A group of university robotics labs needs a bipedal humanoid robot to study walking, falling and fast whole-body movement. The labs run the robots themselves, and their own technicians pay for and make the repairs. Robots fall every week, so a damaged arm or leg must be exchanged on site and spares must be few in kind.

The robot works indoors on dry, level floors. It should get up unaided. Its hands push, punch and carry a strapped-on load; they need not grip. During trials it hangs from a gantry by two 10 mm snap hooks. It travels standing in a case. Lab computers connect by Ethernet (RJ45), accessories by USB-A. A button on the robot and a remote must each cut all drives without help from its computers.

The maker builds small series of robots with its own machine shop and bench assembly. Tooling must pay for itself within two years' output. Its finishing bowl takes pieces up to 400 mm long.

| Need | Target or limit |
|---|---|
| Yearly volume | 400 |
| Driven axes | 24 |
| Standing height | 1,550 mm at most |
| Width, arms hanging | 650 mm at most |
| Mass with battery (two-person lift) | 50 kg at most |
| Load on each hand | 2 kg |
| Walking speed | 2 m/s |
| Standing flip | 300 J of leg work in 0.25 s |
| Running time | 2 h at a mean 230 W |
| Sight of the floor ahead | from 2 m or nearer |
| Upward pull on the carrying handle | 420 N |
| Battery change | by hand, within 1 minute |
| Exchange of an arm or leg | one technician, 60 minutes |
| Selling price | about EUR 30,000 |

## Design

## How big a robot the legs can carry

The deep one-legged crouch sizes the knee. With the ankle bent 39°, the knee stands 0.25 m ahead of it.

- At the brief's limits, 1,550 mm and 50 kg, the lever grows to 0.28 m: 50 × 9.81 × 0.28 = 137 N m.
- At 1,390 mm and 43 kg it is 43 × 9.81 × 0.25 = 105 N m.

I choose the smaller robot and a knee of 145 N m peak. The hip pitch axis stands 759 mm above the floor and the crown 631 mm above that.

For landings I take three times the weight on one foot: 3 × 43 × 9.81 = 1.27 kN. In a flip the knee opens about 90° in 0.25 s, a mean of 60 rpm and a peak of perhaps 120.

## Where the motors go

| Choice | Taken | Alternative | Why it loses |
|---|---|---|---|
| Knee | drive on the hinge | motor in the thigh, crank and rod | the knee swings 167°; at each end a crank keeps cos 83.5° = 11% of its lever |
| Ankle | two drives in the calf, with rods | two drives at the ankle | those in the calf have (0.13² + 0.20²) / (2 × 0.36²) = 22% of the inertia about the knee, which matters at 2 m/s |
| Reducer | planetary, 25:1 | strain wave, 100:1 | the same 6,400 rpm motor would give 64 rpm, too slow for the flip |
| Limbs | cast, load-bearing half shells | milled from solid | a thigh half with 3.5 mm walls would start as a 290 × 136 × 57 mm block of 6.1 kg |

Each leg has six axes and each arm five; waist and neck make 24.

## Two drive sizes for 24 axes

Few kinds of spare part means few kinds of drive. Hip pitch, hip roll and knee use the large one; most others use the small one.

| | Large | Small |
|---|---|---|
| Outside diameter | 82 mm | 60 mm |
| Peak / lasting torque | 145 / 45 N m | 50 / 16 N m |
| Speed | 256 rpm | 336 rpm |
| Output bearing | 50 × 66 × 8 | 30 × 46 × 8 |

The large motor must give 145 / 25 / 0.94 = 6.2 N m. The waist has the large housing and gears with a short motor, good for 50 N m at the output, because the trunk leans on it and both legs' wires pass it. The hip yaw has the small motor behind a 70 × 86 × 8 bearing, because the whole leg bends across it.

What the axes need:

- **Knee:** 105 N m on one leg, against 145 peak. A deep crouch on both legs takes 53 N m each, above the lasting 45, so it can't be held for long.
- **Ankle pitch:** standing on the toe takes 422 N × 0.135 m = 57 N m. Two drives with 28 mm cranks and equal heel levers give 100.
- **Ankle roll:** standing on the foot's edge takes about 422 N × 0.054 m = 23 N m, against 70.
- **Shoulder pitch:** 2 kg at 0.56 m takes 11 N m. The arm itself adds about 8 (estimate: 4.2 kg at 0.19 m). That makes 19, against 50 peak and 16 lasting.

## Slim hips that need a larger bearing

The hip pitch drive has one crossed roller bearing, good for a standing moment of 280 N m. A landing with the foot 0.2 m outside it gives 1.27 kN × 0.2 m = 254 N m. Together with the landing force itself, that loads the rollers with 2 × 254 / 0.058 + 1,270 = 10.0 kN, against a static rating of 9.8, so the bearing is overloaded. The wider bearing of the hip yaw needs a 102 mm housing head, which the 89 mm cups of the pelvis frame can't hold. The slim hip thus stays open: bearing and cups have to grow before wide landings are tested.

Hip roll, shoulder roll, knee and elbow are held on both sides: the drive's output on one, a small ball bearing on the other.

## Materials and processes at 400 a year

| Pieces | Material | Process | What it asks of the shape |
|---|---|---|---|
| Limb halves, forks, barrels, pelvis frame | aluminium A356 | investment cast, milled, painted | 0.6 mm stock on machined faces |
| Drive housings and their rear caps | aluminium 6061 | turned, drilled, anodised | round bodies |
| Output carriers, rotor shafts | aluminium 7075 | turned | bearing seats on one axis |
| Cranks, ankle cross; push rods | steel 42CrMo4 | milled; turned | flat or round stock |
| Trunk frames | aluminium 6061 | laser cut, drilled | flat 5 mm plates |
| Shoulder seats, eye blocks | aluminium 7075 | milled | dowels and screws in line |
| Main covers, helmet | PC-ABS | injection moulded, painted | 1° draft, 3° at shut-offs |
| Ducts, clips, small trim | PA12 | printed | no tool |
| Fists, insteps; soles | rubber | moulded; die cut | sole is a plain sheet outline |

The price decides the castings: sixteen limb halves a robot are 6,400 a year, too many to carve from blocks. Most castings are tumbled before paint. The shin halves, about 430 mm long, don't fit the 400 mm bowl and go to paint without it; the handwork on their edges has yet to be costed.

## Power for a flip, wires through the joints

The bought pack holds 46.8 V × 10 Ah = 468 Wh. A flip draws a mean of about 1.9 kW with its losses. The drivers limit the draw to 60 A for a second, which at a sagging 41 V still gives over 2.4 kW.

Each limb has supply wires and a data pair, led from driver to driver through the hollow shafts. They lie loose in the bore and are held on both sides of each joint that they pass, so that they twist instead of bending. Two switches in series feed all drives. The back button, the remote's receiver and a watchdog can each cut them. When its supply falls away, each driver shorts its motor's windings from a capacitor of its own, without the computers, so that the joints sink instead of dropping. Two fans move room air past the computers and out at the lower back.

The depth camera sits 1.29 m up and sees 26° below its axis. Level, it would find the floor only from 2.6 m. Tilted down 12°, it sees it from 1.29 / tan 38° = 1.65 m.

## Built from the pelvis out, repaired at the fork

The drives are built on the bench. The pelvis frame closes round three of them. The trunk cage, hip and shoulder barrels, head and covers follow; finished limbs go on last.

To take off a limb, the technician removes the caps on its fork, parts one plug, undoes the six screws in the drive's output, draws two tapped dowels and slides the fork off. The battery slides out behind after one latch is pressed.

On the gantry the robot hangs from two blocks, each milled in one with its 16 mm eye. One line may tighten first, and a fall caught as hard as a landing then puts 3 × 43 = 129 kg, or 1.27 kN, on one eye; a small M6 eye bolt bears only 50 kg. A block on the back frame alone would also bend that 5 mm plate with 1.27 kN × 37 mm = 47 N m, so each block bridges both frames.

- **Eye:** 1.27 kN on 2 × 5 × 14 mm beside the hole makes 9 MPa.
- **Block:** the front frame's share, 0.57 kN × 36 mm = 21 N m, makes 32 MPa where the block is 14 × 16.7 mm.
- **Screws:** the back frame takes 1.27 × 45 / 82 = 0.70 kN on two M4 screws, the front frame 0.57 kN on one. An M4 screw of class 8.8 shears at about 4 kN.
- **Frames:** they are pulled in their own plane. Beside the battery the back frame has 83 mm² on each side, 58 mm from the middle. The eye stands 85 mm from it, so the nearer side takes 0.70 × (85 + 58) / 116 = 0.86 kN, which makes 10 MPa.

## Check against the brief

| Target | Verdict |
|---|---|
| 24 axes | met |
| Height, width | met: 1,390 of 1,550 mm; about 550 of 650 mm |
| Mass | met: 43 of 50 kg |
| 2 kg on each hand | met for movements; a straight, level arm can't hold it for long, as 19 N m exceed the lasting 16: the shoulder motor must grow, unless the labs, still to be asked, need only short holds |
| 2 m/s; getting up | to be tested |
| Flip | supply covers the mean, 1.9 of 2.4 kW; the peak draw has to be worked out, then tested |
| 2 h at 230 W | missed once the pack ages: the run takes 460 of a new pack's 468 Wh, which leaves under 2%; a new pack is to be tested, an aged one will fall short and has to be changed on the way |
| Floor in sight from 2 m | met: 1.65 m |
| Handle, 420 N | rod holds: 210 N × 65 mm / 159 mm³ = 86 MPa at the tapped ends, against a yield of about 190; bending of the 5 mm frame to be worked out, screwed joint to be tested |
| Gantry hooks | the hooks fit two 16 mm eyes, and each holds 129 kg: 9 MPa beside the hole, 32 MPa in the block, against a yield of about 500; the jerk of a caught fall is to be tested |
| Ethernet, USB | met: sockets behind the neck |
| Stop without computers | provided; to be tested |
| Battery and limb exchange times | to be tested; the leg's two bonded caps first need a fixing that opens on site |
| Punches, weekly falls | not shown; the shocks on limbs and gears have to be calculated |
| Few kinds of spare | two drive sizes in four builds; four limbs |
| Travel case | not in the model yet; it must hold the robot up without power |
| 400 a year, tooling payback, EUR 30,000 | not costed, which must be done before release; castings, shared drives and printed small trim serve them |

Weak spots that stay open:

- The drives have no brakes, so the robot sinks when power is cut, even with its windings shorted. Trials need the gantry. How fast the joints sink, and whether each driver's capacitor lasts until they rest, is to be measured there.
- In a wide landing the hip pitch bearing slightly exceeds its static rating; it needs a larger one.
- With ankle pitch and roll both at their ends and full torque, the calf drive's bearing sees about 7.9 kN (estimate) against a static 6.3. It must grow, or the drivers cut the torque there.
- The shin's outer wall under the knee carries about 140 MPa at peak (estimate), near the casting's yield, and has to be thickened. The last three then need a load test.

The release of the whole robot waits for all changes named here, none of them drawn yet, for the open calculations, costs and tests, and above all for two trials on the gantry: the caught fall and the sinking joints.

Still to be done, as the model that follows doesn't have it: a larger battery. A pack aged to 80% must still give 460 Wh, which asks for 460 / 0.8 = 575 Wh when new. A third string of cells would give 702 Wh and add about 1 kg (estimate). Its bay has to be worked out, with the trunk frames and covers round it, and these wait for that.

design.py (build123d, millimetres) builds the pieces and their assembly, and ends with product, the parts list, where each made piece names the folder of its shop programs. Its other words: bodies: what moves as one, the first standing still; joins: how the copies of a body hold; joints: a tree, each at 0 in the pose drawn; loops: pins that close a linkage; couples: gears, screws, belts and cables; order: each copy with the way it comes from, and how far; show: about six seconds of the product at work; yearly: how many are made in a year; spec: the ratings, loads, sizes and flows of such a product; drives: what moves each axis; tools: tool points with their payload; balances: it walks, flies, swims or balances; harnesses: wires and cables with their ends, holds and runs, cut to length; tolerances: datums, sizes and fits that matter, by piece. Part 1 of 6:

FILE: design.py
"""Each link is drawn about its own joint: X forward, Y left, Z up."""
import math
from bisect import bisect
from collections import defaultdict, namedtuple
from functools import cache, partial
from itertools import accumulate

from build123d import *


def two(**sizes):
    """Two sets of sizes with the same names."""
    return [namedtuple("Sizes", sizes)(*column) for column in zip(*sizes.values())]


# ---------------------------------------------------------------- axes and pose
# axis: (link before, link after, offset, slant, direction, range); of the left side
TRUNK_AXES = {
    "waist": ("pelvis", "torso", (0, 0, 142), (0, 0), "Z", (-230, 90)),
    "neck": ("torso", "head", (-18, 0, 296), (0, 0), "Z", (-35, 35)),
}
HIP_SLANT, ARM_SLANT, TWIST_SLANT = 15, 4, 12
LIMB_AXES = {
    "hip pitch": ("pelvis", "hip barrel", (0, 76, 0), (-HIP_SLANT, 0), "Y", (-180, 140)),
    "hip roll": ("hip barrel", "hip fork", (0, 51, 0), (HIP_SLANT, 0), "X", (-29, 134)),
    "hip yaw": ("hip fork", "thigh", (17, 0, -86), (0, 0), "Z", (-90, 230)),
    "knee": ("thigh", "shin", (-26, 0, -237), (0, 0), "Y", (-30, 137)),
    "ankle pitch": ("shin", "ankle cross", (-27, 0, -363), (0, 0), "Y", (-39, 41)),
    "ankle roll": ("ankle cross", "foot", (0, 0, -15), (0, 0), "X", (-15, 15)),
    "shoulder pitch": ("torso", "shoulder barrel", (-27, 129, 215), (ARM_SLANT, 0), "Y", (-170, 160)),
    "shoulder roll": ("shoulder barrel", "shoulder fork", (0, 65, -25), (0, 0), "X", (-35, 135)),
    "arm yaw": ("shoulder fork", "upper arm", (0, 13, -71), (0, 0), "Z", (-150, 150)),
    "elbow": ("upper arm", "elbow link", (0, 0, -105), (0, 0), "Y", (-126, 42)),
    "forearm twist": ("elbow link", "forearm", (14, 0, -155), (0, -TWIST_SLANT), "Z", (-150, 150)),
}
OFFSET = {name: Vector(axis[2]) for name, axis in (TRUNK_AXES | LIMB_AXES).items()}
SOLE = -45  # below the ankle roll axis
PELVIS_POSE = (-1.0, 4.8, -93.1)  # lean, bow, heading
TRUNK_POSE = {"waist": 11.7, "neck": -2.1}
LIMB_POSE = {
    "hip pitch": (-46.3, -20.4), "hip roll": (-1.1, -9.0), "hip yaw": (14.9, 9.5), "knee": (30.1, 43.0),
    "ankle pitch": (7.3, -29.3), "ankle roll": (13.9, 10.5),
    "shoulder pitch": (19, -33), "shoulder roll": (37, 63), "arm yaw": (19, -23), "elbow": (-40, -84), "forearm twist": (-25, 10),
}
SIDES = {"left": 1, "right": -1}

# ---------------------------------------------------------------- fits and fasteners
STOCK = 0.6  # on cast faces that are machined
SEAM = 0.25  # each side of a seam
SHRINK, RING_FIT, PIN_FIT = 0.09, 0.01, 0.02  # interference of a wide rim in a warmed bore, of a bearing ring, of a pin or bush
SLIDE = 0.03  # play of a journal that floats in its bearing, and of a link on its dowels
BOND = 0.06  # play of a bonded or sliding seat
RETAINED = 0.02  # play of a bearing ring that slides into an H7 seat with retaining compound
GLUE = 0.15  # bond line under trim
LEAD_IN = 0.3
DOWEL_HOLE = {"size": "H9", "position": 0.03}  # of a link that slides on dowels
STUD_HOLE = {"size": "H7", "position": 0.02}  # of an output carrier
DRAFT, SHUT_OFF, NOTCH_LEAN = 1, 3, 5  # degrees: on moulded faces, on edges beside which cavity and core shut on each other, and at the ends of round notches
PITCH = {2: 0.4, 3: 0.5, 4: 0.7, 5: 0.8, 6: 1, 8: 1.25}
CLEARANCE = {2: 2.2, 3: 3.4, 4: 4.5, 5: 5.5, 6: 6.6}
SUNK_HEAD = {2: 4.48, 3: 6.72, 4: 8.96, 5: 11.2}  # ISO 10642
CAP_HEAD, CAP_KEY = {2: 3.8, 3: 5.5, 4: 7, 5: 8.5, 6: 10}, {2: 1.5, 3: 2.5, 4: 3, 5: 4, 6: 5}  # ISO 4762
TAPPING, TAPPING_PILOT, TAPPING_BOSS = 2.9, 2.4, 6.2
INSERT, INSERT_BOSS = (4, 5.7), 8  # heat-set insert M3 x 5.7: its hole and length; it is 4.6 over the knurls
SCREW_WELL, WELL_BOSS = 7, 11  # in the back covers
TORSO_TIE_X, PELVIS_TIE_X, HEAD_TIE_X = 8, 12, 20  # where the bosses of back and front covers meet

# ---------------------------------------------------------------- joint modules
# The output face is z = 0 and the body lies below it; the driver's sockets open toward +y.
LARGE, SMALL = two(
    name=("Large", "Small"), outside=(82, 60), head=(82, 60), face=(-5, -4.5), land=(-66, -58), drop=(0, 0),  # land: the rear cap's outer face
    bolt=(4, 3), bolts=(12, 6), bolt_circle=(74.5, 53.5), pilot=(62, 42), lock_thread=(67, 47),
    flange=(56, 36), screw=(5, 4), screw_circle=(39, 23), screw_start=(0, 90), web=(5, 4), mouth=(20, 14),
    dowel=(4, 3), dowel_circle=(46, 29), dowel_angles=((210, 330), (0, 180)),
    roller=((50, 66, 8), (30, 46, 8)), roller_top=(-9.5, -8.5), shoulder=(61, 41),  # the 30 mm bore is made to order
    gear_module=(0.9, 0.7), ring=(76, 55), ring_top=(-20, -18.5), ring_pins=(4, 2), ring_pin=(6, 4), planet_angles=((30, 150, 270), (60, 180, 300)),
    cage=(59, 39.5), cage_circle=(36, 22), cage_screw=((5, 10), (4, 8)), stud=(6, 4), planet_pin=(8, 5),
    second_stage=((-29.5, -21), (-25.5, -19.5)), first_stage=((-36.2, -33.2), (-32, -29.2)),
    shield=(-36.5, -32.4), ball=((15, 24, 5), (12, 21, 5)), sun_sleeve=(12, 9.5), tube=(9, 7), tube_ball=((9, 14, 3), (7, 11, 3)),
    stator=(78, 56), air_gap=(60, 40), rotor_bore=(50, 34), stack=((-59.5, -40.5), (-51.5, -36.5)),
    driver=(72, 55), driver_screws=(((64, 30), (64, 150), (56, 237), (56, 303)), ((49, 70), (49, 210), (49, 330))), socket_mouth=(10.5, 4.5),
    pin_circle=(66, 50), phase_angles=((204, 270, 336), (241, 270, 299)), phase_pin=(2, 1.3), pin_hole=(6, 4.8),
    rated=(45, 16), peak=(145, 50), rpm=(256, 336),
)


def blend(module, other, *names, **sizes):
    """A module that takes the named sizes from the other one."""
    return module._replace(**{name: getattr(other, name) for name in names}, **sizes)


# The whole leg bends across the hip yaw joint: it has the large output pattern and a wide bearing, and its small motor and gears sit lower by the drop.
HIP_YAW = blend(SMALL, LARGE, "face", "bolt", "bolts", "screw", "screw_circle", "screw_start", "mouth", "dowel", "dowel_circle", "dowel_angles", "roller_top", name="Hip yaw",
                head=102, bolt_circle=94.5, pilot=82, lock_thread=87, flange=76, roller=(70, 86, 8), web=9, shoulder=51, drop=5)
# The trunk leans on the waist and both legs' cables pass it: it is the large module with a short, fast motor and the small output pattern.
WAIST = blend(LARGE, SMALL, "screw", "screw_circle", "screw_start", "web", "mouth", "dowel", "dowel_circle", "dowel_angles", "rated", "peak", "rpm", name="Waist", stack=(-50.5, -40.5))
SUN_TEETH, PLANET_TEETH, RING_TEETH = 18, 27, 72  # the suns are shifted +0.3, which leaves a rim of 1.2 tooth heights round their bores
STAGE_RATIO, GEAR_EFFICIENCY = 1 + RING_TEETH / SUN_TEETH, 0.94
CHEEK, PLANET_PLAY, STUD_LENGTH, STUD_PLAY = 1.5, 0.2, 6, 0.025
CLAMP_GAP = 0.2  # between carrier and planet cage, which are screwed together over the output bearing's inner ring
LOCK_PITCH, LOCK_RELIEF, PILOT_HEIGHT = 0.75, 1.5, 2.5
NUT_D, NUT_THREAD, NUT_FOOT = 76, 69, -21  # the nut under the hip yaw bearing, on which the leg hangs
END_PLAY = 0.2  # behind the rotor's rear bearing
TUBE_WALL, TUBE_TOP, TUBE_PLAY = 0.5, -8, 0.4
CAP_RIM, CAP_HUB, CAP_RECESS, CAP_SCREW_ANGLES = 4, 33, (44, 2), (10, 135, 225)  # unevenly spaced, so that the cap goes in one way only
BOARD, THERMAL_PAD = 1.6, 0.5
ROTOR_MAGNET, MAGNET_GAP = (28, 3), 3  # diameter and height; from the board
CODE_DISC, DISC_GAP = (26, 0.5), 2.1  # the output is read by light, which the rotor's magnet doesn't disturb
THERMISTOR_ANGLE, THERMISTOR_PIN = 112, 0.6
SOCKET_X, SIDE_SOCKET = 14, (29, 6.5)  # two XT30 (2+2) sockets; the large driver also has a JST GH with 12 V and the bus
GUIDE_TOP, GUIDE_TIE, GUIDE_WIDTH = 4, 10.5, 5  # the cable guide's bridge: its top over the board's underside, where the tie sits, and its width

# ---------------------------------------------------------------- hip and shoulder: a barrel in a fork
HIP, SHOULDER = two(
    name=("Hip", "Shoulder"), module=(LARGE, SMALL), roll=("hip roll", "shoulder roll"), yaw=("hip yaw", "arm yaw"),
    barrel=(89, 68), stub=(87, 67), gap=(48, 39), front=(70, 51), back=(-64, -51), cap=(68, 52), hatch=(53, 35), parting=(10, 0),
    tie_post=((30.5, 16), (23, 36)),  # on the barrel's web: how far behind the pitch axis, and its length
    pull_dowel=((16, 2.5, 6), (12, 2, 4)),  # length, thread and its depth
    yaw_module=(HIP_YAW, SMALL), end_screws=((35, 145), (55, 125)), cap_screws=(59, 43), lid=(2, 0),  # the hip's trunnion screws lie under a plain lid
)
# Rows of a sculpted body: z, back, front, right, left, fullness (2 is an ellipse), and the fullness behind if it differs.
FORK_ROWS = {
    "Hip": [(-86, -45, 75, -58, 56, 2.3), (-62, -54, 75, -58, 53, 2.8), (-35, -63, 74, -50, 49, 3.8), (0, -66, 73, -46.5, 46.5, 4.4)],
    "Shoulder": [(-71, -36, 36, -23, 49, 2), (-52, -42, 42, -28, 48, 2.4), (-28, -51, 51, -39, 44, 3.6), (0, -54, 54, -40, 40, 4.6)],
}
FORK_SLOT = {"Hip": [(-90, -69), (-18, -51), (36, -36), (90, -36)], "Shoulder": [(-70, -46), (0, -36), (70, -46)]}
FORK_WELL = {"Hip": (43, 45), "Shoulder": (27, 22)}  # half axes of the hollow in the bridge
PATCH, PATCH_CORNER = (58, 31, -67), 21  # silver patch: width, top, bottom
GATE_RELIEF = (5, 0.8, 8)  # room for the stub of a moulding's gate: width, depth, length
BARREL_CAP, BARREL_SCREW_Z, PULLER_CIRCLE = 6, -3.4, 40
SUPPORT = LARGE.ball  # bearing 6802 opposite each fork's output

# ---------------------------------------------------------------- knee and elbow: a tongue between two cheeks
KNEE, ELBOW = two(
    name=("Knee", "Elbow"), module=(LARGE, SMALL), axis=("knee", "elbow"), output=(38, 36), tongue=(22, 15), tongue_r=(48.5, 35),
    half=(53, 43), cheek_r=(52, 38), crown=(((48, 39), (38, 53)), ((36, 33), (28, 43))), cap=(72, 52), cup_r=(44.5, 33),
    window=(-17, -7),  # the floor of the cable window in the inner half
    dome=(-41, -33.5), dome_r=(37, 28), slot=((52, 64), (47, 27)), groove=(5.5, 4), bundle=(3.8, 3), gland=((20, 26), (12, 17)), wall=(3.5, 3), screw=(4, 3), yaw_module=(HIP_YAW, SMALL),
)
CABLE_GROOVE, GROOVE_LID = 8.5, 0.8
THIGH_CLIP = (10.2, 14)  # from the screw boss that carries it to its eye, and from the seam
KNEE_DISH = (58, 0.6)  # the sunk middle of the knee's outer cap
THIGH_ROWS = [(-237, -54, 12, -42, 42, 2.6), (-202, -51, 28, -45, 49, 2.6), (-175, -46, 34, -45, 49, 2.4), (-140, -46, 42, -48, 50, 2.2, 2.4),
              (-85, -53, 52, -56, 55, 2.1, 2.3), (-30, -60, 58, -60, 57, 2.2, 2.3), (-1, -62, 58, -58, 56, 2.3)]
THIGH_SCREWS = [(14, -172), (-46, -31.5), (41, -31.5), (35, -99), (-34, -120), (-13, -168)]  # the top two sit lower, under the yaw bearing
SHIN_ROWS = [(-384, -72, 4, -39, 39, 3, 3.4), (-320, -74, 6, -40, 40, 2.8, 3.2), (-290, -71, 11, -40, 40, 2.4, 3.1), (-250, -71, 23, -45, 45, 2.3, 3),
             (-205, -74, 36.5, -53, 53, 3.1, 3), (-165, -78, 39, -54.5, 54.5, 2.3, 3.1), (-120, -72, 41, -54.5, 54.5, 2.2, 3.9), (-88, -51, 42, -47.5, 47.5, 2.2, 3.2),
             (-62, -26, 44, -35, 35, 2.6), (-45, -22, 43, -25, 25, 3.4), (-16, -18, 41, -18, 18, 4)]
SHIN_SCREWS = [(22, -94), (-12, -292), (26, -156), (36, -56), (-67.5, -172)]
CALF_BOSS_BACK = 1.5  # the last screw's boss stands back in the outer half, to clear the long rod's jam nut
# Raised panels across the seam, each by half of its outline: on the calf, and on the front of the elbow link.
LIMB_PANELS = {"Knee": (-90, [[(12, -70), (20, -113)], [(23, -184), (26, -296)]]), "Elbow": (60, [[(15, 88), (10, 48)]])}
PANEL, CALF_CREASE = 0.8, [(-14, -76), (8, -75), (30, -80)]
UPPER_ARM_ROWS = [(-105, -28, 28, -35, 40, 2.6), (-72, -35, 34, -37, 41.5, 2.5), (-50, -36, 35, -36, 38, 2.2), (-25, -36, 36, -36, 36, 2), (-1, -36, 36, -36, 36, 2)]
UPPER_ARM_SCREWS = [(-28, -69.5)]
UPPER_ARM_HOLE = (6, -13)  # in the outer half, under the yaw seam: diameter and z
# about the twist joint
ELBOW_LINK_ROWS = [(1, -35, 35, -35, 35, 2), (40, -37, 37, -37, 37, 2.1), (70, -38, 36, -38, 38, 2.2), (84, -35, 28, -36, 36, 2.3),
                   (97, -28, 19, -30, 30, 2.5), (110, -18, 19, -19, 19, 2.8), (120, -14, 23, -14, 14, 3.4), (138, -9, 30, -13, 13, 3.4)]
ELBOW_LINK_SCREWS = [(-24, 80), (17, 80)]
# The hollow in the outer half's throat, under the tongue. The hinge's whole torque passes this half, so its wall swells here
THROAT_ROWS = {"Knee": [(-88, -52, 46, -49, 49, 2.2, 3.2), (-62, -20, 46, -31, 31, 3.4, 2.2), (-45, -15.5, 46, -21, 21, 4, 2.6), (-16, -12, 46, -16, 16, 4, 3)],
               "Elbow": [(84, -36, 29, -37, 37, 2.3), (97, -22.5, 13.5, -24, 24, 2.5), (110, -12, 13, -12, 12, 2.8), (120, -8, 17, -8, 8, 3), (138, -3, 24, -7, 7, 3)]}
TONGUE_WALL = {1: 6, -1: 3}  # of its flank in the outer (1) and the inner (-1) half
FOREARM_ROWS = [(-130, -23, 23, -23, 23, 2), (-100, -25, 25, -24.5, 24.5, 2.1), (-50, -31, 31, -30, 30, 2.1), (-0.5, -35, 35, -35, 35, 2)]
STEM, STEM_BORE, FOREARM_STEM, NECK_STEM = 40, 34, 155, 72  # tubes on the twist and neck outputs
WRIST, KNUCKLES, SHELL_SCREW, FIST_SCREW, FIST_PARTING = -131, -208, -119, -146, -188

# ---------------------------------------------------------------- ankle and foot
ANKLE_DRIVES = {"upper": (-25.5, 1, -131), "lower": (-6.5, -1, -203)}  # x, side of the output, z
ANKLE_OUTPUT, CRANK, BALL_WIDTH, HEEL_POST = {"upper": 19, "lower": 22.5}, 28, 12, 13.5
PLATE_EARS, PLATE_DOWEL = [(19.5, 34), (19.5, -34)], 8  # the screws, and how far behind each a dowel stands
ROD_END, ROD_SHANK, ROD_THREAD, PIVOT = 36, 12, 10, 8  # a rod end: ball to the end of its shank, the shank, how far the rod enters, thread and bore
ROD_BALL, ROD_EYE, ROD_SETTING = 15.9, (22, 6), 2  # its ball, its eye, and how far each end can be set in or out
THIN_NUT = (13, 4)  # ISO 4035 M8: flats and height
PIVOT_HEAD, PIVOT_THREAD, PIVOT_RELIEF = (12, 1.5), 4.5, (6.2, 2.5)  # the balls sit on plain shanks; the threads only clamp them
HEEL_BOSS, HEEL_RELIEF = 11.6, 2  # the ankle block is cut back round each ball's seat, so that the eye can tilt
ANKLE_PIN, BUSH, CROSS_HALF = 10, (12, 18, 9), 15  # bush to ISO 3547: outside, flange, length
ANKLE_LUG = [(50, -312), (4, -316), (-17, -381), (-38, -381), (-46, -342), (-68, -308), (-110, -300)]
ANKLE_ARCH = [(13, -315), (21.5, -325), (27, -338), (27, -350)]
FOOT_OUTLINE = [(138, 21), (114, 41), (76, 52), (56, 50), (26, 44), (-2, 50), (-40, 57), (-66, 48), (-83, 24)]
RUBBER, FOOT_PLATE = 4, 5
FOOT_TOP = SOLE + RUBBER + FOOT_PLATE
KEEL = (90, 9)  # the ankle block runs on under the instep to the ball of the foot: its end, and its height there
BLOCK_SCREWS = [(60, 0), (20, 0), (-28, 7), (-28, -7), (-17, 0)]
FOOT_COVER_SCREWS = {"Toe cap": [(122, 0), (88, 39), (88, -39)], "Heel cap": [(-72, 0), (-36, 48), (-36, -48)]}

# ---------------------------------------------------------------- pelvis
COVER, TRIM = 3, 2.5  # walls of the moulded covers and of the small caps; their inside corners are rounded with half the wall
PELVIS_ROWS = [(-46, -40, 46, 34, 10), (-28, -56, 60, 46, 17), (30, -64, 70, 55, 26), (82, -64, 72, 60, 30), (126, -60, 65, 63, 22), (139, -52, 60, 59, 20)]  # z, back, front, half width, corner
PELVIS_SCOOPS = {  # each seen from the front, and from the side
    1: [([(38, 150), (20, 76)], [(53, 150), (55, 122), (73, 82), (88, 80), (88, 150)]), ([(17, 36), (26, -34)], [(71, 32), (58, 8), (53, -30), (88, -36), (88, 34)])],
    -1: [([(16, 88), (29, 40)], [(-56, 84), (-56, 74), (-65, 44), (-80, 42), (-80, 88)])]}
SCOOP_BACK = [(71, 32), (58, 8), (51, -45), (88, -45), (88, 34)]  # the back of the lower scoop's floor, inside the front cover
SCOOP_GROOVE = [(51.5, 30, -27), (55, 30, -22), (62, 28, 9), (65, 27, 26)]  # the bottom of the groove that cores the ridge on each side of that scoop
TAIL_LIGHT, TAIL_LIGHT_AT = (34, 7), (-56, 79)
TAIL_LAMP, TAIL_LAMP_Z = (30, 16, 2.5), 84
PELVIS_SCREWS = [(48, 72), (12, -35)]
PELVIS_MOUNT, PELVIS_TIE = (38, 102), (51, 120)
WAIST_CUP, PELVIS_BOSS, WIRE_HOLE_Z = 89, 36, 60
IMU_PAD, IMU_Z, IMU_SCREWS = 49, 88, 13

# ---------------------------------------------------------------- torso
TORSO_ROWS = [(-1, -74, 64, -64, 64, 3.1, 2.6), (14, -86, 73, -80, 80, 3, 2.5), (50, -104, 82, -100, 100, 2.9, 2.6), (90, -113, 88, -114, 114, 2.85, 2.6),
              (135, -117, 92, -123, 123, 3.05, 2.7), (175, -117, 90, -134, 134, 3.25, 2.9), (212, -114, 75, -136.5, 136.5, 3.7, 3.2), (240, -108, 52, -134, 134, 3.3, 3),
              (263, -100, 24, -119, 119, 2.5, 3), (278, -90, 6, -92, 92, 2.1, 2.7), (288, -78, -2, -60, 60, 2, 2.6)]
FLANK = Plane((0, 0, 0), x_dir=(0.74, 0.67, 0), z_dir=(0.67, -0.74, -0.2))  # across the crease under each side of the chest
FLANK_CREASE = [(135, 160), (102, 122), (109, 58), (135, 58)]
TORSO_HALF, ARM_RING, TORSO_SEAM = 138, 88, OFFSET["shoulder pitch"].X
BELLY_LINE = [(130, 69), (97, 73), (66, 75), (38, 117), (26, 131)]
BELLY_PLATE = [(52, [(42, 54), (52, 3)]), (72, [(28, 42), (38, 6)])]
ORANGE = [(26, 135), (40, 119), (15, 79)]
SHOULDER_PAD = [(70, 254), (117, 249), (114, 232), (69, 237)]
DISPLAY_Z, DISPLAY_D, DISPLAY_FACE = 178, 54, 86
SPEAKER_HOLES, MICROPHONE_HOLES = [(116, 190), (110, 186), (114, 180)], [(50, 216), (17, 219)]
MICROPHONES, MICROPHONES_AT = (110, 10, 3), (60, 217.5)
CHEST_CREASE, BLADE_CREASE = [(75, 270), (67, 254), (51, 221), (33, 199)], [(126, 183), (109, 191), (85, 162), (93, 114)]
COLLAR_WALL, COLLAR_SCREW = 2, 34
TORSO_CORNER = 1.6  # radius in the inside corners of the trunk's covers and of the collar
NECKLINE, NECKLINE_AT = 95, Vector(62, 0, 280)  # the chest's edge over the collar's bib is blunt
COLLAR_ROWS = [(228, -79, 60, -57, 57, 3.1, 2.5), (268, -77.5, 41, -55.5, 55.5, 2.6, 2.45), (310, -73.5, 27, -50, 50, 2.05, 2.3), (352, -66, 18, -43, 43, 1.9, 2)]
DOOR = [(56, 254), (66, 240), (66, 135), (52, 96)]
DOOR_GRIPS = [[(37, 240), (27, 224)], [(23, 127), (31, 115)]]
DOOR_LAMPS, LAMP_Z = [(34, 11), (14, 3), (0, 3), (-14, 3), (-28, 3)], 168  # the pack's on/off button and its charge lamps: y, diameter
LATCH_HALF, LATCH_TAB, LATCH_ROOM, LATCH_BARB = 20, 15, 5, 1.2  # half widths of arm and tab, room over the pack, depth of the catch
DOCK, DOCK_ENTRY = (30, 16), 8
TORSO_TIES = [(116, 168), (105, 104), (74, 32)]  # screws from the back covers into the front ones
TORSO_MOUNTS = [(106, 247), (88, 263), (78, 150), (38, 22)]  # screws from the back covers into the cage
CAGE_BACK, CAGE_FRONT, CAGE_PLATE, SEAT, TIE_BRIDGE = -64, 18, 5, 8, -45
SEAT_DOWEL, SEAT_DOWEL_SPAN, SEAT_LINE = 5, 30, -13  # four dowels carry each arm's roll moment into the frames, in line with the screws
EYE_Y, EYE_Z, HANDLE_Y, HANDLE_Z = 85, 280, 68, 263
HANDLE_D, HANDLE_BEND, HANDLE_SCREW = 12, 24, 6
BATTERY = (-112, 0, 49, 101, 212)  # back, front, half width, bottom, top
POWER_BOARD, POWER_BOARD_Z, POWER_SCREWS = (120, 66), 56, (55, 28)
POWER_SOCKETS = {  # reference, and x and y on the board
    "battery": ("J1", -40, 21), "left leg": ("J2", -18, -26), "right leg": ("J3", 17, -26), "left arm": ("J4", -47, 2), "right arm": ("J5", 48, 2),
    "neck": ("J6", -42, -15), "motion computer": ("J7", 26, 15), "GPU computer": ("J8", 40, 15), "buses": ("J9", 27, -3),
    "battery data": ("J10", 32, 5.5), "stop button": ("J11", 23, 5.5), "fan": ("J12", 23, -13), "stop receiver": ("J13", 35, -10.5), "hood fan": ("J14", 54, -14)}
COMPUTERS = {"Motion computer": (84, 84, 66, 26), "GPU computer": (160, 100, 64, 32)}  # z, width, height, depth
FAN, FAN_DEPTH, FAN_HOLES, FAN_Z = 50, 10, 40, 55
DUCT_WALL, DUCT_GAP = 2, 0.8  # of the printed air ducts, and from their rims to the covers
HOOD_X, HOOD_FAN_Z, HOOD_LEAD_Z, HOOD_FEET = 60, 75, 64, [(49.5, 52), (49.5, 121)]  # the hood over the computers' fins: its roof, its fan, the notch for the fan's lead, its screws
EXHAUST = [(60, 82), (62, 60), (45, 29.5)]  # the rim of the duct behind the rear fan
RECEIVER = (28, 32, 14)
BUTTON, BUTTON_PITCH, BUTTON_Z = 12, 0.75, 272
PORT_PANEL = [(40, 281), (47, 261)]
# y, shell, and mouth: RJ45 to IEC 60603-7, USB type A
SERVICE_SOCKETS = {"Ethernet socket": (28, (16, 14), (11.9, 8.4)), "USB socket": (-28, (14.5, 7), (12.5, 5.1))}
SERVICE_Z, SERVICE_SCREW, SERVICE_HOLE_Z = 270, 12, 248

# ---------------------------------------------------------------- head
HEAD_ROWS = [(3, -30, 78, -38, 38, 2.4, 2), (35, -60, 85, -53, 53, 2.2), (70, -83, 91, -64, 64, 2.3, 2.4), (105, -92, 94, -67, 67, 2.45, 2.55),
             (140, -86, 84, -60, 60, 2.55), (168, -68, 64, -48, 48, 2.55, 2.5), (185, -43, 40, -32, 32, 2.3), (193, -12, 10, -8, 8, 2)]
MASK_LINE = [(5, 205), (14, 156), (42, 120), (48, 70), (73, 21), (120, 16), (120, 205)]
JAW_LINE = [(-120, 66), (-60, 52), (0, 43), (30, 26), (56, -2), (-120, -2)]
EAR_Z, EAR_D, EAR_Y = 104, 50, 71.1
JAW_GATE_Z = 80.5  # under the left ear cap, where the helmet's rim is relieved for it
VISOR_X, VISOR_Z, VISOR, PANE = 71.5, 89, (80, 12), 1.5
PANE_CORNER = 0.5  # radius in the corners of the recess round the pane
LIGHT_Z, LIGHT, BROW_Z = 101.5, (110, 4), 163
SIDE_LIGHT, SIDE_LIGHT_X = [(53, 105), (70, 103), (70, 106), (53, 111)], -31
SIDE_LIGHT_END = -63  # the lens ends blunt, short of its slit's tip
HEAD_LAMP, REAR_LAMP_X, FACE_LAMP_AT = (60, 8, 4), -37, (76, 98.3)
HELMET_CREASE, CHEEK_CREASE = [(22, 151), (38, 150), (54, 147)], [(44, 76), (34, 50), (21, 27)]
HEAD_PLATE, CAMERA, CAMERA_HOLES = 6, (25, 90, 25), 45  # depth camera with two M3 holes in its back
CAMERA_X, CAMERA_TILT, BRACKET, BRACKET_SCREW = 66, 12, 4, (11, 29)  # its front, and how far it looks down
HEAD_BRIDGE, TIE_HOLE, TIE_PITCH = (23, -24), 4, 7  # the head plate's bridge for a cable tie
HELMET_TIES, HELMET_MOUNT = [(44, 141), (50, 63)], 26
HEAD_FRAME, HEAD_FRAME_SCREW = 6, 28  # its thickness, and the y of its screws in the head plate


# ================================================================ sketches and features
X, Y, Z = Vector(1, 0, 0), Vector(0, 1, 0), Vector(0, 0, 1)
CUT, KEEP = Mode.SUBTRACT, Mode.INTERSECT
ON_FACE = (Align.CENTER, Align.CENTER, Align.MIN)
FAR = 500
TAPER = math.tan(math.radians(DRAFT))
CORE_PIN, FLANK_LEAN = -0.6 * TAPER, 2 * TAPER


def polar(diameter, angle):
    return diameter / 2 * math.cos(math.radians(angle)), diameter / 2 * math.sin(math.radians(angle))


def slanted(angle):
    """Y, with its outer end raised by the angle."""
    return Vector(0, math.cos(math.radians(angle)), math.sin(math.radians(angle)))


def both_sides(points):
    """A closed outline from its half, mirrored in the first coordinate."""
    return [*points, *((-u, v) for u, v in reversed(points))]


def both_flanks(points):
    """A closed outline from its half, mirrored in the second coordinate."""
    return [*points, *((u, -v) for u, v in reversed(points))]


def outline(points, plane=Plane.XY, radius=0):
    """A polygon on the plane, facing as the plane does, with rounded corners."""
    turn = sum(a[0] * b[1] - a[1] * b[0] for a, b in zip(points, [*points[1:], points[0]]))
    face = Face(Wire.make_polygon(points if turn > 0 else points[::-1]))
    return plane * (face.fillet_2d(radius, face.vertices()) if radius else face)


def front_view(points, x0, x1, radius=0):
    """An outline in (y, z), extruded from x0 to x1."""
    return Solid.extrude(outline(points, Plane.YZ.offset(x0), radius), X * (x1 - x0))


def side_view(points, y0, y1, radius=0):
    """An outline in (x, z), extruded from y0 to y1."""
    return Solid.extrude(outline(points, Plane.XZ.offset(-y0), radius), Y * (y1 - y0))


def top_view(points, z0, z1, radius=0):
    """An outline in (x, y), extruded from z0 to z1."""
    return Solid.extrude(outline(points, Plane.XY.offset(z0), radius), Z * (z1 - z0))


def grown(points, by):
    """The polygon with each side moved outward."""
    ring = [Vector(*p) for p in points]
    hand = math.copysign(1, sum(a.cross(b).Z for a, b in zip(ring, ring[1:] + ring[:1])))
    normals = [(b - a).normalized().cross(Z) * hand for a, b in zip(ring, ring[1:] + ring[:1])]
    return [tuple(p + (m + n) * (by / (1 + m.dot(n))))[:2] for p, m, n in zip(ring, normals[-1:] + normals, normals)]


def block(x0, x1, y0, y1, z0, z1):
    return Solid.make_box(abs(x1 - x0), abs(y1 - y0), abs(z1 - z0), Plane((min(x0, x1), min(y0, y1), min(z0, z1))))


def post(start, end, diameter):
    start, end = Vector(start), Vector(end)
    return Solid.make_cylinder(diameter / 2, (end - start).length, Plane(start, z_dir=end - start))


def lathe_profile(outside, inside=(), lead_in=LEAD_IN):
    """The half section (r, z) of a round piece. Both lists hold (diameter, z) from the top down; outer corners are chamfered."""
    ring = [Vector(d / 2, z) for d, z in (*outside, *reversed(inside or [(0, outside[0][1]), (0, outside[-1][1])]))]
    points = []
    for before, corner, after in zip(ring[-1:] + ring, ring, ring[1:] + ring[:1]):
        a, b = corner - before, after - corner
        sharp = corner.X > 0 and a.normalized().cross(b.normalized()).Z < -0.95 and min(a.length, b.length) > 2.4 * lead_in
        points += [corner - a.normalized() * lead_in, corner + b.normalized() * lead_in] if sharp and lead_in else [corner]
    return [(p.X, p.Y) for p in points]


def steps(top, *lengths):
    """(diameter, z) corners of a stepped shaft or bore; each step is its diameter and the z where it ends."""
    starts = [top, *(z for _, z in lengths)]
    return [corner for (d, z), start in zip(lengths, starts) for corner in ((d, start), (d, z))]


def half_section(profile):
    return outline(profile, Plane.XZ)


def ring_section(bore, outside, z0, z1, lead_in=LEAD_IN):
    return half_section(lathe_profile(steps(z1, (outside, z0)), steps(z1, (bore, z0)), lead_in))


def cone(start, end, diameter, taper=TAPER):
    """A post that widens from its start by the draft."""
    start, end = Vector(start), Vector(end)
    length = (end - start).length
    return Solid.make_cone(diameter / 2, diameter / 2 + length * taper, length, Plane(start, z_dir=end - start))


def seam_opening(start, end, diameter):
    """A round opening whose axis lies in the seam between a front and a back cover; it leans where it meets the seam."""
    r, (u, v) = diameter / 2, polar(diameter, NOTCH_LEAN)
    tip = r / math.cos(math.radians(NOTCH_LEAN))
    edges = [edge for way in (1, -1) for edge in (Edge.make_line((way * tip, 0), (way * u, way * v)), Edge.make_three_point_arc((way * u, way * v), (0, way * r), (-way * u, way * v)),
                                                  Edge.make_line((-way * u, way * v), (-way * tip, 0)))]
    return Solid.extrude(facing(start, end - start, X) * Face(Wire(edges)), end - start)


def flared(points, plane, length, radius=0, angle=DRAFT):
    """An outline on the plane, extruded with sides that lean outward."""
    spread = abs(length) * math.tan(math.radians(angle))
    return faceted(outline(points, plane, radius), outline(grown(points, spread), plane.offset(length), radius and radius + spread))


def smooth(fine, *ways):
    """A spline through 13 evenly spaced points of a fine polyline; it starts and ends along the ways."""
    run = [0, *accumulate((b - a).length for a, b in zip(fine, fine[1:]))]
    spots = [(bisect(run, s := run[-1] * k / 12) - 1, s) for k in range(1, 12)]
    points = [fine[0], *(fine[i] + (fine[i + 1] - fine[i]) * ((s - run[i]) / (run[i + 1] - run[i])) for i, s in spots), fine[-1]]
    return Edge.make_spline(points, [way * (run[-1] / 12) for way in ways], parameters=list(range(13)), scale=False)


def half_superellipse(first, second):
    """From (1, 0) over (0, 1) to (-1, 0), with a fullness for each quarter."""
    turns = [(k * math.pi / 200, 2 / (first if k < 100 else second)) for k in range(201)]
    return [(math.copysign(abs(math.cos(t)) ** power, math.cos(t)), round(math.sin(t), 12) ** power) for t, power in turns]


def cross_section(z, x0, x1, y0, y1, front, back):
    """A superellipse at height z, as two splines that meet at front and back."""
    centre = Vector((x0 + x1) / 2, (y0 + y1) / 2, z)
    return Wire([smooth([centre + (u * (x1 - x0) / 2, way * v * (y1 - y0) / 2) for u, v in half_superellipse(front, back)], Y * way, -Y * way) for way in (1, -1)])


def cover_line(seam, way, z, x0, x1, _, half, front, back):
    """The points of a section before (1) or behind (-1) the seam, from which its flanks fall away with draft."""
    depth, full = (x1 - seam, front) if way > 0 else (seam - x0, back)
    return [Vector(seam + way * depth * v, u * (half - depth * v * FLANK_LEAN), z) for u, v in half_superellipse(full, full)]


def cover_section(seam, way, *row):
    fine = cover_line(seam, way, *row)
    return Wire([smooth(fine, Vector(way, -FLANK_LEAN), Vector(-way, -FLANK_LEAN)), Edge.make_line(fine[-1], fine[0])])


def even(rows, count):
    """Rows at even steps, on curves that pass through the given ones and never overshoot them."""
    spans = [math.hypot(b[0] - a[0], max(abs(v - u) for u, v in zip(a[1:5], b[1:5]))) for a, b in zip(rows, rows[1:])]
    rates = [[(v - u) / h for u, v in zip(a, b)] for a, b, h in zip(rows, rows[1:], spans)]
    slopes = [rates[0], *([2 * p * q / (p + q) if p * q > 0 else 0 for p, q in zip(a, b)] for a, b in zip(rates, rates[1:])), rates[-1]]
    for i in range(count):
        s, k = i * sum(spans) / (count - 1), 0
        while k < len(spans) - 1 and s > spans[k]:
            s, k = s - spans[k], k + 1
        t, h = s / spans[k], spans[k]
        yield [(1 + 2 * t) * (1 - t) ** 2 * a + t * (1 - t) ** 2 * h * p + t * t * (3 - 2 * t) * b + t * t * (t - 1) * h * q
               for a, b, p, q in zip(rows[k], rows[k + 1], slopes[k], slopes[k + 1])]


def sculpted(rows, wall=0, bottom=0, top=0, count=16, section=cross_section):
    """A smooth body through the rows, or the room inside its wall; bottom and top move the ends inward."""
    inner = []
    for k, row in enumerate(rows):
        a, b = rows[max(k - 1, 0)], rows[min(k + 1, len(rows) - 1)]
        slopes = [(b[i] - a[i]) / (b[0] - a[0]) * (-1) ** i for i in range(1, 5)]
        lean = sum(slopes) / 4
        rise = bottom if k == 0 else -top if k == len(rows) - 1 else wall * lean / math.hypot(1, lean)
        inner.append((row[0] + rise, *(row[i] - (-1) ** i * (wall * math.hypot(1, s) - rise * s) for i, s in enumerate(slopes, 1)), row[5], row[-1]))
    return Solid.make_loft([section(*row) for row in even(inner, count)])


def crease(skin, view, points, depth=0.8, radius=12):
    """A shallow round valley in the skin, along a curve as it is seen on the plane; it fades out at both ends."""
    curve, centres = view * Edge.make_spline([Vector(*point) for point in points]), []
    for k in range(9):
        at, normal = max(skin.find_intersection_points(Axis(curve @ (k / 8), view.z_dir)), key=lambda hit: hit[0].dot(view.z_dir))
        centres.append(at + normal * (radius - depth * (1 - 1.5 * (k / 4 - 1) ** 4)))
    path = Edge.make_spline(centres)
    return Solid.sweep(Face(Wire.make_circle(radius, Plane(path @ 0, x_dir=view.z_dir - (path % 0) * view.z_dir.dot(path % 0), z_dir=path % 0))), path)


def faceted(*sections):
    """A body with flat facets through polygons of as many corners."""
    return Solid.make_loft([face.outer_wire() for face in sections], ruled=True)


def facing(origin, way, up=None):
    """A plane at the origin that looks along the way, with its y toward up."""
    return Plane(origin, x_dir=Vector(up).cross(Vector(way)), z_dir=way) if up else Plane(origin, z_dir=way)


def on(plane, x=0, y=0, z=0, flip=False):
    """The plane moved in its own coordinates, and turned over about its y if flipped."""
    way = -1 if flip else 1
    return Plane(plane.from_local_coords((x, y, z)), x_dir=plane.x_dir * way, z_dir=plane.z_dir * way)


# A machined feature. The tool comes down the z of `at`, meets metal `above` its origin at most, and goes `depth` below it.
# hole: drilled; sunk: countersunk for screw d; tap: thread d; ream, seat: H7, reamed or bored; pocket: milled round;
# slot: milled, `length` along the y of `at`; recess: a rounded rectangle, d by length; back: faced from behind with a disc cutter;
# flank: the wall at y = 0 of `at`, `length` along its x, cut with the side of an end mill d that runs at -y.
Cut = namedtuple("Cut", "kind at d depth above length", defaults=(0, 0))


def drilled_depth(cut):
    """How deep the drill's full diameter goes under a thread or a reamed hole."""
    return cut.depth + (2 * PITCH[cut.d] if cut.kind == "tap" else 0.8)


def cutter(cut):
    """The room that a machined feature leaves."""
    kind, at, d, depth, above, length = cut
    r, top = d / 2, above + 0.01
    if kind == "slot":
        edges = [Edge.make_line((r, 0), (r, length)), Edge.make_three_point_arc((r, length), (0, length + r), (-r, length)),
                 Edge.make_line((-r, length), (-r, 0)), Edge.make_three_point_arc((-r, 0), (0, -r), (r, 0))]
        return on(at, z=-depth) * Solid.extrude(Face(Wire(edges)), Z * (depth + top))
    if kind == "flank":
        return at * block(-length / 2, length / 2, -d, 0, -depth, top)
    if kind == "recess":
        return on(at, z=-depth) * top_view(both_sides([(r, length / 2), (r, -length / 2)]), 0, depth + top, PATCH_CORNER)
    if kind == "sunk":
        head, shank = SUNK_HEAD[d] / 2, CLEARANCE[d] / 2
        wall = [(head + top, top), (shank, shank - head), (shank, -depth), (0, -depth)]
    elif kind in ("tap", "ream"):
        core, floor = (d - (PITCH[d] if kind == "tap" else 0.2)) / 2, -drilled_depth(cut)
        wall = [(r, top), (r, -depth), (core, -depth), (core, floor), (0, floor - core * math.tan(math.radians(20)))]
    elif kind == "seat" and not above:
        wall = [(r + LEAD_IN + top, top), (r, -LEAD_IN), (r, -depth), (0, -depth)]
    else:
        wall = [(r, top), (r, -depth), (0, -depth)]
    return at * Solid.revolve(half_section([(0, top), *wall]), 360, Axis.Z)


def machine(cuts):
    """Takes the features out of the part that is being built, kind by kind."""
    for kind in dict.fromkeys(cut.kind for cut in cuts):
        add([cutter(cut) for cut in cuts if cut.kind == kind], mode=CUT)


# A moulded piece: the body that the cavity gives, the rooms that the core takes out of it, and the cavity's pins that pass the parting.
Moulding = namedtuple("Moulding", "body rooms pins", defaults=[()])


def moulded(moulding):
    with BuildPart() as part:
        add(moulding.body)
        for room in moulding.rooms:
            add(room, mode=CUT)
    return part.part


def sharp_edges(shape, way, least=30):
    """The shape's outward (1) or inward (-1) corners, at which its faces turn by more than the least angle."""
    sides = defaultdict(list)
    for face in shape.faces():
        for edge in face.edges():
            sides[edge].append((face.normal_at(edge @ 0.5), edge % 0.5))
    turns = {edge: math.copysign(a.get_angle(b), a.cross(b).dot(along)) for edge, ((a, along), *others) in sides.items() for b, _ in others}
    return ShapeList(edge for edge, turn in turns.items() if way * turn > least)


def inside_corners(shape, wall, parting):
    """A moulding's inside corners beyond the parting: the inward edges of its body or, with a wall, the outward edges of its room."""
    return sharp_edges(shape, 1 if wall else -1).filter_by(lambda edge: parting.to_local_coords(edge @ 0.5).Z > 0.1)


def other_hand(piece):
    with BuildPart() as part:
        add(piece)
        mirror(about=Plane.XZ, mode=Mode.REPLACE)
    return part.part


def bolt_places(m):
    return [polar(m.bolt_circle, (k + 0.5) * 360 / m.bolts) for k in range(m.bolts)]


def housing_screws(m, at):
    """Countersunk holes of a bulkhead that carries the module whose output face is `at`."""
    return [Cut("sunk", on(at, x, y, -1), m.bolt, -m.face) for x, y in bolt_places(m)]


def bulkhead(m, at):
    return [Cut("seat", on(at, z=-1), m.pilot, -m.face), *housing_screws(m, at)]


def split_bulkhead(m, at):
    """A bulkhead in a half shell, which is faced from behind through its open side."""
    return [*bulkhead(m, at), Cut("back", on(at, z=m.face - 0.01), m.head + 0.6, 3)]


def output_screws(m, at, groove=False):
    """Countersunk holes of a web on the module's output. A cable groove along +y takes the place of a screw that stands there."""
    angles = [a for a in range(m.screw_start, m.screw_start + 360, 60) if not (groove and a == 90)]
    return [Cut("sunk", on(at, *polar(m.screw_circle, a), m.web), m.screw, m.web + 1) for a in angles]


def output_dowels(m, at):
    """The pins are bought at size, so these holes take an oversize reamer."""
    return [Cut("ream", on(at, *polar(m.dowel_circle, a), m.web), m.dowel + SLIDE, m.web + 1) for a in m.dowel_angles]


def output_web(m, at, groove=False):
    return [Cut("pocket", on(at, z=m.web), m.mouth - 2, m.web + 1), *output_screws(m, at, groove), *output_dowels(m, at)]


# ================================================================ joint modules
def roller_foot(m):
    return m.roller_top - m.roller[2]


def carrier_foot(m):
    return roller_foot(SMALL) - m.drop if m is HIP_YAW else roller_foot(m) + CLAMP_GAP


def front_ball(m):
    """Lower face of the rotor's front bearing."""
    return m.shield - 1.5 - m.ball[2]


def rear_ball(m):
    """Lower face of the rotor's rear bearing."""
    return board_seat(m) + MAGNET_GAP + ROTOR_MAGNET[1] + 1.3


def board_seat(m):
    return m.land - THERMAL_PAD


def radial(diameter, angle, z):
    """A plane on a cylinder about Z that looks outward."""
    return facing((*polar(diameter, angle), z), polar(2, angle), Z)


def orbit(m):
    return m.gear_module * (SUN_TEETH + PLANET_TEETH)


def housing_profile(m):
    """The bearing goes in from the front and the gears from behind, each against its side of one shoulder."""
    wide, tail = m is HIP_YAW, m.land - 1
    front = [(m.lock_thread, m.roller_top + LOCK_RELIEF), (m.lock_thread + 0.2, m.roller_top), (m.roller[1] - RING_FIT, roller_foot(m)), *[(NUT_D + 4, carrier_foot(m) - 0.4)] * wide]
    rear = [(m.shoulder, m.ring_top), (m.ring, m.stack[1]), (m.stator, m.land + CAP_RIM), (m.stator + 1, tail)]
    neck = [(m.head, NUT_FOOT + 3), (NUT_D + 8, NUT_FOOT - 3.3), (m.outside, NUT_FOOT - 3.3)] * wide
    return lathe_profile([(m.head, m.face), *neck, (m.outside, tail - m.drop)], steps(m.face, *front, *((d, z - m.drop) for d, z in rear)))


def housing_cuts(m):
    return [Cut("tap", on(Plane.XY, x, y, m.face), m.bolt, 2 * m.bolt) for x, y in bolt_places(m)]


def ring_pin_cuts(m):
    """Pins through the wall key the bonded ring gear, between its two stages. They bottom in its blind holes, outside the planets' sweep."""
    z = (m.second_stage[0] + m.first_stage[1]) / 2 - m.drop
    return [Cut("ream", radial(m.outside, a, z), 3, (m.outside - m.ring) / 2 + 1) for a in range(0, 360, 360 // m.ring_pins)]


def tail_screw_cuts(m):
    return [Cut("sunk", radial(m.outside, a, m.land + CAP_RIM / 2 - m.drop), 2, 2.5) for a in CAP_SCREW_ANGLES]


def lock_ring_profile(m):
    top = m.face + PILOT_HEIGHT
    return lathe_profile(steps(top, (m.pilot - BOND, m.face - 0.3), (m.lock_thread, m.roller_top)), steps(top, (m.flange + 2.5, m.roller_top)))


def lock_ring_cuts(m):
    """Two notches for the ring spanner."""
    return [Cut("slot", on(Plane.XY, 0, way * (m.pilot / 2 - 1) - 3, m.face + PILOT_HEIGHT), 4, 1.5, 0, 6) for way in (1, -1)]


def carrier_profile(m):
    """Its funnel runs into the cable tube's bore without a step."""
    foot, neck, seat = carrier_foot(m), m.tube - 2 * TUBE_WALL, m.roller[0] + RING_FIT
    journal = [(seat, roller_foot(m) + 1.7), (NUT_THREAD - 1.2, roller_foot(m) - 0.3), (NUT_THREAD, foot)] if m is HIP_YAW else [(seat, foot)]
    bore = [(m.mouth, 0), (m.tube + 1, -4), *steps(TUBE_TOP + 0.6, (neck, TUBE_TOP - m.drop), (m.tube - RING_FIT, foot))]
    return lathe_profile(steps(0, (m.flange, m.roller_top), *journal), bore)


def bearing_nut_profile():
    top = roller_foot(HIP_YAW)
    return lathe_profile(steps(top, (NUT_D, NUT_FOOT)), steps(top, (NUT_THREAD, NUT_FOOT)))


def bearing_nut_cuts():
    """Two notches for the ring spanner."""
    return [Cut("slot", on(Plane.XY, 0, way * (NUT_D / 2 + 1.5) - 1, NUT_FOOT, True), 4, 1.5, 0, 2) for way in (1, -1)]


def cage_spots(m, turn):
    """The cage's studs stand over its planets (0), and its screws between them (60)."""
    return [polar(m.cage_circle, a + turn) for a in m.planet_angles]


def stud_holes(m):
    return [Cut("ream", on(Plane.XY, x, y, carrier_foot(m), True), m.stud, STUD_LENGTH + 0.5) for x, y in cage_spots(m, 0)]

def carrier_cuts(m):
    screw, length = m.cage_screw
    return [*(Cut("tap", on(Plane.XY, *polar(m.screw_circle, m.screw_start + a)), m.screw, m.screw + 4) for a in range(0, 360, 60)),
            *(Cut("ream", on(Plane.XY, *polar(m.dowel_circle, a)), m.dowel - RING_FIT, 5.5) for a in m.dowel_angles),
            *stud_holes(m),
            *(Cut("tap", on(Plane.XY, x, y, carrier_foot(m), True), screw, length - 1.6) for x, y in cage_spots(m, 60))]


def shield_profile(m):
    """The wall between gears and motor, with the front bearing's seat. It lies against the ring gear."""
    foot, back = front_ball(m), front_ball(m) + m.ball[2]
    return lathe_profile(steps(m.shield, (m.ring - BOND, back), (m.ball[1] + 4, foot)), steps(m.shield, (m.ball[1] - 3, back), (m.ball[1] - RING_FIT, foot)))


def rotor_shaft_profile(m):
    """Its tail holds the cable tube's rear bearing, and is hooped by the encoder magnet."""
    journal, top, front, rear, end = m.ball[0] + RING_FIT, m.shield - 0.5, front_ball(m), rear_ball(m) + m.ball[2], board_seat(m) + MAGNET_GAP
    outside = steps(top, (journal, front), (m.ball[0] + 2.5, front - 0.7), (m.rotor_bore - BOND, rear + 0.7), (m.ball[0] + 2.5, rear), (journal, end))
    return lathe_profile(outside, steps(top, (m.sun_sleeve, top - 9), (m.tube + 1.5, end + m.tube_ball[2] + END_PLAY), (m.tube_ball[1] - RING_FIT, end)))


def rear_cap_profile(m):
    bearing, (recess, depth) = rear_ball(m), CAP_RECESS
    outside = steps(bearing + m.ball[2], (CAP_HUB, m.land + CAP_RIM), (m.stator + 1 - SLIDE, m.land))
    inside = [(m.ball[1] + RETAINED, bearing - END_PLAY), (m.ball[1] - 3, bearing - 1), (ROTOR_MAGNET[0] + 1.5, m.land + depth), (recess, m.land)]
    return lathe_profile(outside, steps(bearing + m.ball[2], *inside))


def driver_screws(m):
    return [polar(*place) for place in m.driver_screws]


def pin_sleeves(m):
    """Where the stator's insulated pins pass the rear cap: the three phases, then the thermistor."""
    return [polar(m.pin_circle, a) for a in (*m.phase_angles, THERMISTOR_ANGLE)]


def thermistor_pins(m):
    x, y = pin_sleeves(m)[3]
    return [(x - 1, y), (x + 1, y)]


def rear_cap_cuts(m):
    return [*(Cut("tap", on(Plane.XY, x, y, m.land, True), 2, CAP_RIM + 1) for x, y in driver_screws(m)),
            *(Cut("hole", on(Plane.XY, x, y, m.land, True), m.pin_hole, CAP_RIM + 0.5) for x, y in pin_sleeves(m))]


def rim_tap_cuts(m):
    return [Cut("tap", radial(m.stator + 1 - SLIDE, a, m.land + CAP_RIM / 2), 2, 5.3) for a in CAP_SCREW_ANGLES]


def turned(profile, cuts=()):
    """A piece off the lathe, with what is drilled and milled afterwards."""
    with BuildPart() as part:
        revolve(half_section(profile), Axis.Z)
        machine(cuts)
    return part.part


def make_housing(m):
    return turned(housing_profile(m), housing_cuts(m) + ring_pin_cuts(m) + tail_screw_cuts(m))


def make_lock_ring(m):
    return turned(lock_ring_profile(m), lock_ring_cuts(m))


def make_output_carrier(m):
    return turned(carrier_profile(m), carrier_cuts(m))


def make_bearing_nut():
    return turned(bearing_nut_profile(), bearing_nut_cuts())


def make_bearing_shield(m):
    return turned(shield_profile(m))


def make_rotor_shaft(m):
    return turned(rotor_shaft_profile(m))


def make_rear_cap(m):
    return turned(rear_cap_profile(m), rear_cap_cuts(m) + rim_tap_cuts(m))


def tube_ends(m):
    return board_seat(m) + 0.6, TUBE_TOP


def make_cable_tube(m):
    """It turns with the output, shields the wires from the rotor and carries the output's code disc.
    It is ground, pressed into the carrier, and runs in a ball bearing next to the disc."""
    with BuildPart() as tube:
        revolve(ring_section(m.tube - 2 * TUBE_WALL, m.tube + RING_FIT / 2, *tube_ends(m), 0), Axis.Z)
    return tube.part


def thermal_pad_holes(m):
    """Centre and diameter of each."""
    return [*((spot, CLEARANCE[2]) for spot in driver_screws(m)), *((spot, m.pin_hole - 1.2) for spot in pin_sleeves(m)), ((0, 0), CAP_RECESS[0])]


def make_thermal_pad(m):
    """It insulates the driver from the rear cap, and leads the bridges' heat into it."""
    with BuildPart() as pad:
        with BuildSketch():
            Circle(m.stator / 2)
            for spot, d in thermal_pad_holes(m):
                with Locations(spot):
                    Circle(d / 2, mode=CUT)
        extrude(amount=THERMAL_PAD)
    return pad.part


def make_driver_board(m):
    """Its sockets face away from the motor: its x is the module's -x."""
    with BuildPart() as board:
        with BuildSketch():
            Circle(m.driver / 2)
            Circle((m.tube + 1) / 2, mode=CUT)
            for spots, d in ((driver_screws(m), CLEARANCE[2]), (pin_sleeves(m)[:3], m.phase_pin + 0.2), (thermistor_pins(m), THERMISTOR_PIN + 0.2)):
                with Locations(*((-x, y) for x, y in spots)):
                    Circle(d / 2, mode=CUT)
        extrude(amount=BOARD)
    return board.part


def cable_guide(m):
    """A flared bush in the driver's bore, which keeps the wires off the turning tube's end. They are tied to its bridge, whose far foot is bonded to the board too."""
    bore, spigot, rim, parting = m.tube / 2 - TUBE_WALL - 0.1, (m.tube + 1 - GLUE) / 2, m.tube / 2 + 2.2, GUIDE_TOP - 1
    flare = turned([(0, GUIDE_TOP), (bore + 1.9, GUIDE_TOP), (bore + 0.9, GUIDE_TOP - 0.5), (bore + 0.3, GUIDE_TOP - 1.3), (bore + 0.05, GUIDE_TOP - 2.3), (bore, -0.2), (0, -0.2)])
    arm, foot = (both_sides([(GUIDE_WIDTH / 2, start), (GUIDE_WIDTH / 2, GUIDE_TIE + 3.8)]) for start in (bore + 1.5, GUIDE_TIE + 2))
    with BuildPart() as body:
        revolve(half_section([(0, GUIDE_TOP), (rim - 0.1, GUIDE_TOP), (rim, parting), (rim - 0.1, BOARD), (spigot, BOARD), (spigot - 0.05, -0.2), (0, -0.2)]), Axis.Z)
        add(flared(arm, Plane.XY.offset(parting), GUIDE_TOP - parting, angle=-3))
        add(flared(foot, Plane.XY.offset(parting), BOARD - parting, angle=-3))
        add(flare, mode=CUT)
    return Moulding(body.part, [], [flare])


def make_cable_guide(m):
    return moulded(cable_guide(m))


def make_stator(m):
    """Stack, potted end windings, and the pins that are soldered into the driver. Their sleeves, in the rear cap's holes, clock it while its bond sets."""
    (foot, top), end = m.stack, board_seat(m) - BOARD - 0.6
    with BuildPart() as stator:
        outside = steps(top + 2, (m.stator - 4.5, top), (m.stator - BOND, foot), (m.stator - 1, foot - 2))
        inside = steps(top + 2, (m.air_gap + 2, top), (m.air_gap, foot - 2))
        revolve(half_section(lathe_profile(outside, inside, 0)), Axis.Z)
        add([post((x, y, foot - 1.5), (x, y, m.land + 1), m.pin_hole - 0.2) for x, y in pin_sleeves(m)])
        add([post((x, y, foot - 1.5), (x, y, end), d) for spots, d in ((pin_sleeves(m)[:3], m.phase_pin), (thermistor_pins(m), THERMISTOR_PIN)) for x, y in spots])
    return stator.part


def make_magnet_rotor(m):
    with BuildPart() as rotor:
        revolve(ring_section(m.rotor_bore, m.air_gap - 1, *m.stack, 0), Axis.Z)
    return rotor.part


def make_ring_gear(m):
    with BuildPart() as ring:
        revolve(ring_section(m.gear_module * RING_TEETH + 0.2, m.ring - SLIDE, m.shield, m.ring_top), Axis.Z)
        add([post(hole.at.origin, on(hole.at, z=-m.ring_pin).origin, hole.d + SLIDE) for hole in ring_pin_cuts(m)], mode=CUT)
    return ring.part


def planets(m, foot, top, pin_foot):
    spots = [polar(orbit(m), a) for a in m.planet_angles]
    return [post((x, y, start), (x, y, end), d) for x, y in spots for start, end, d in ((foot, top, m.gear_module * PLANET_TEETH - 0.2), (pin_foot, top + PLANET_PLAY, m.planet_pin))]
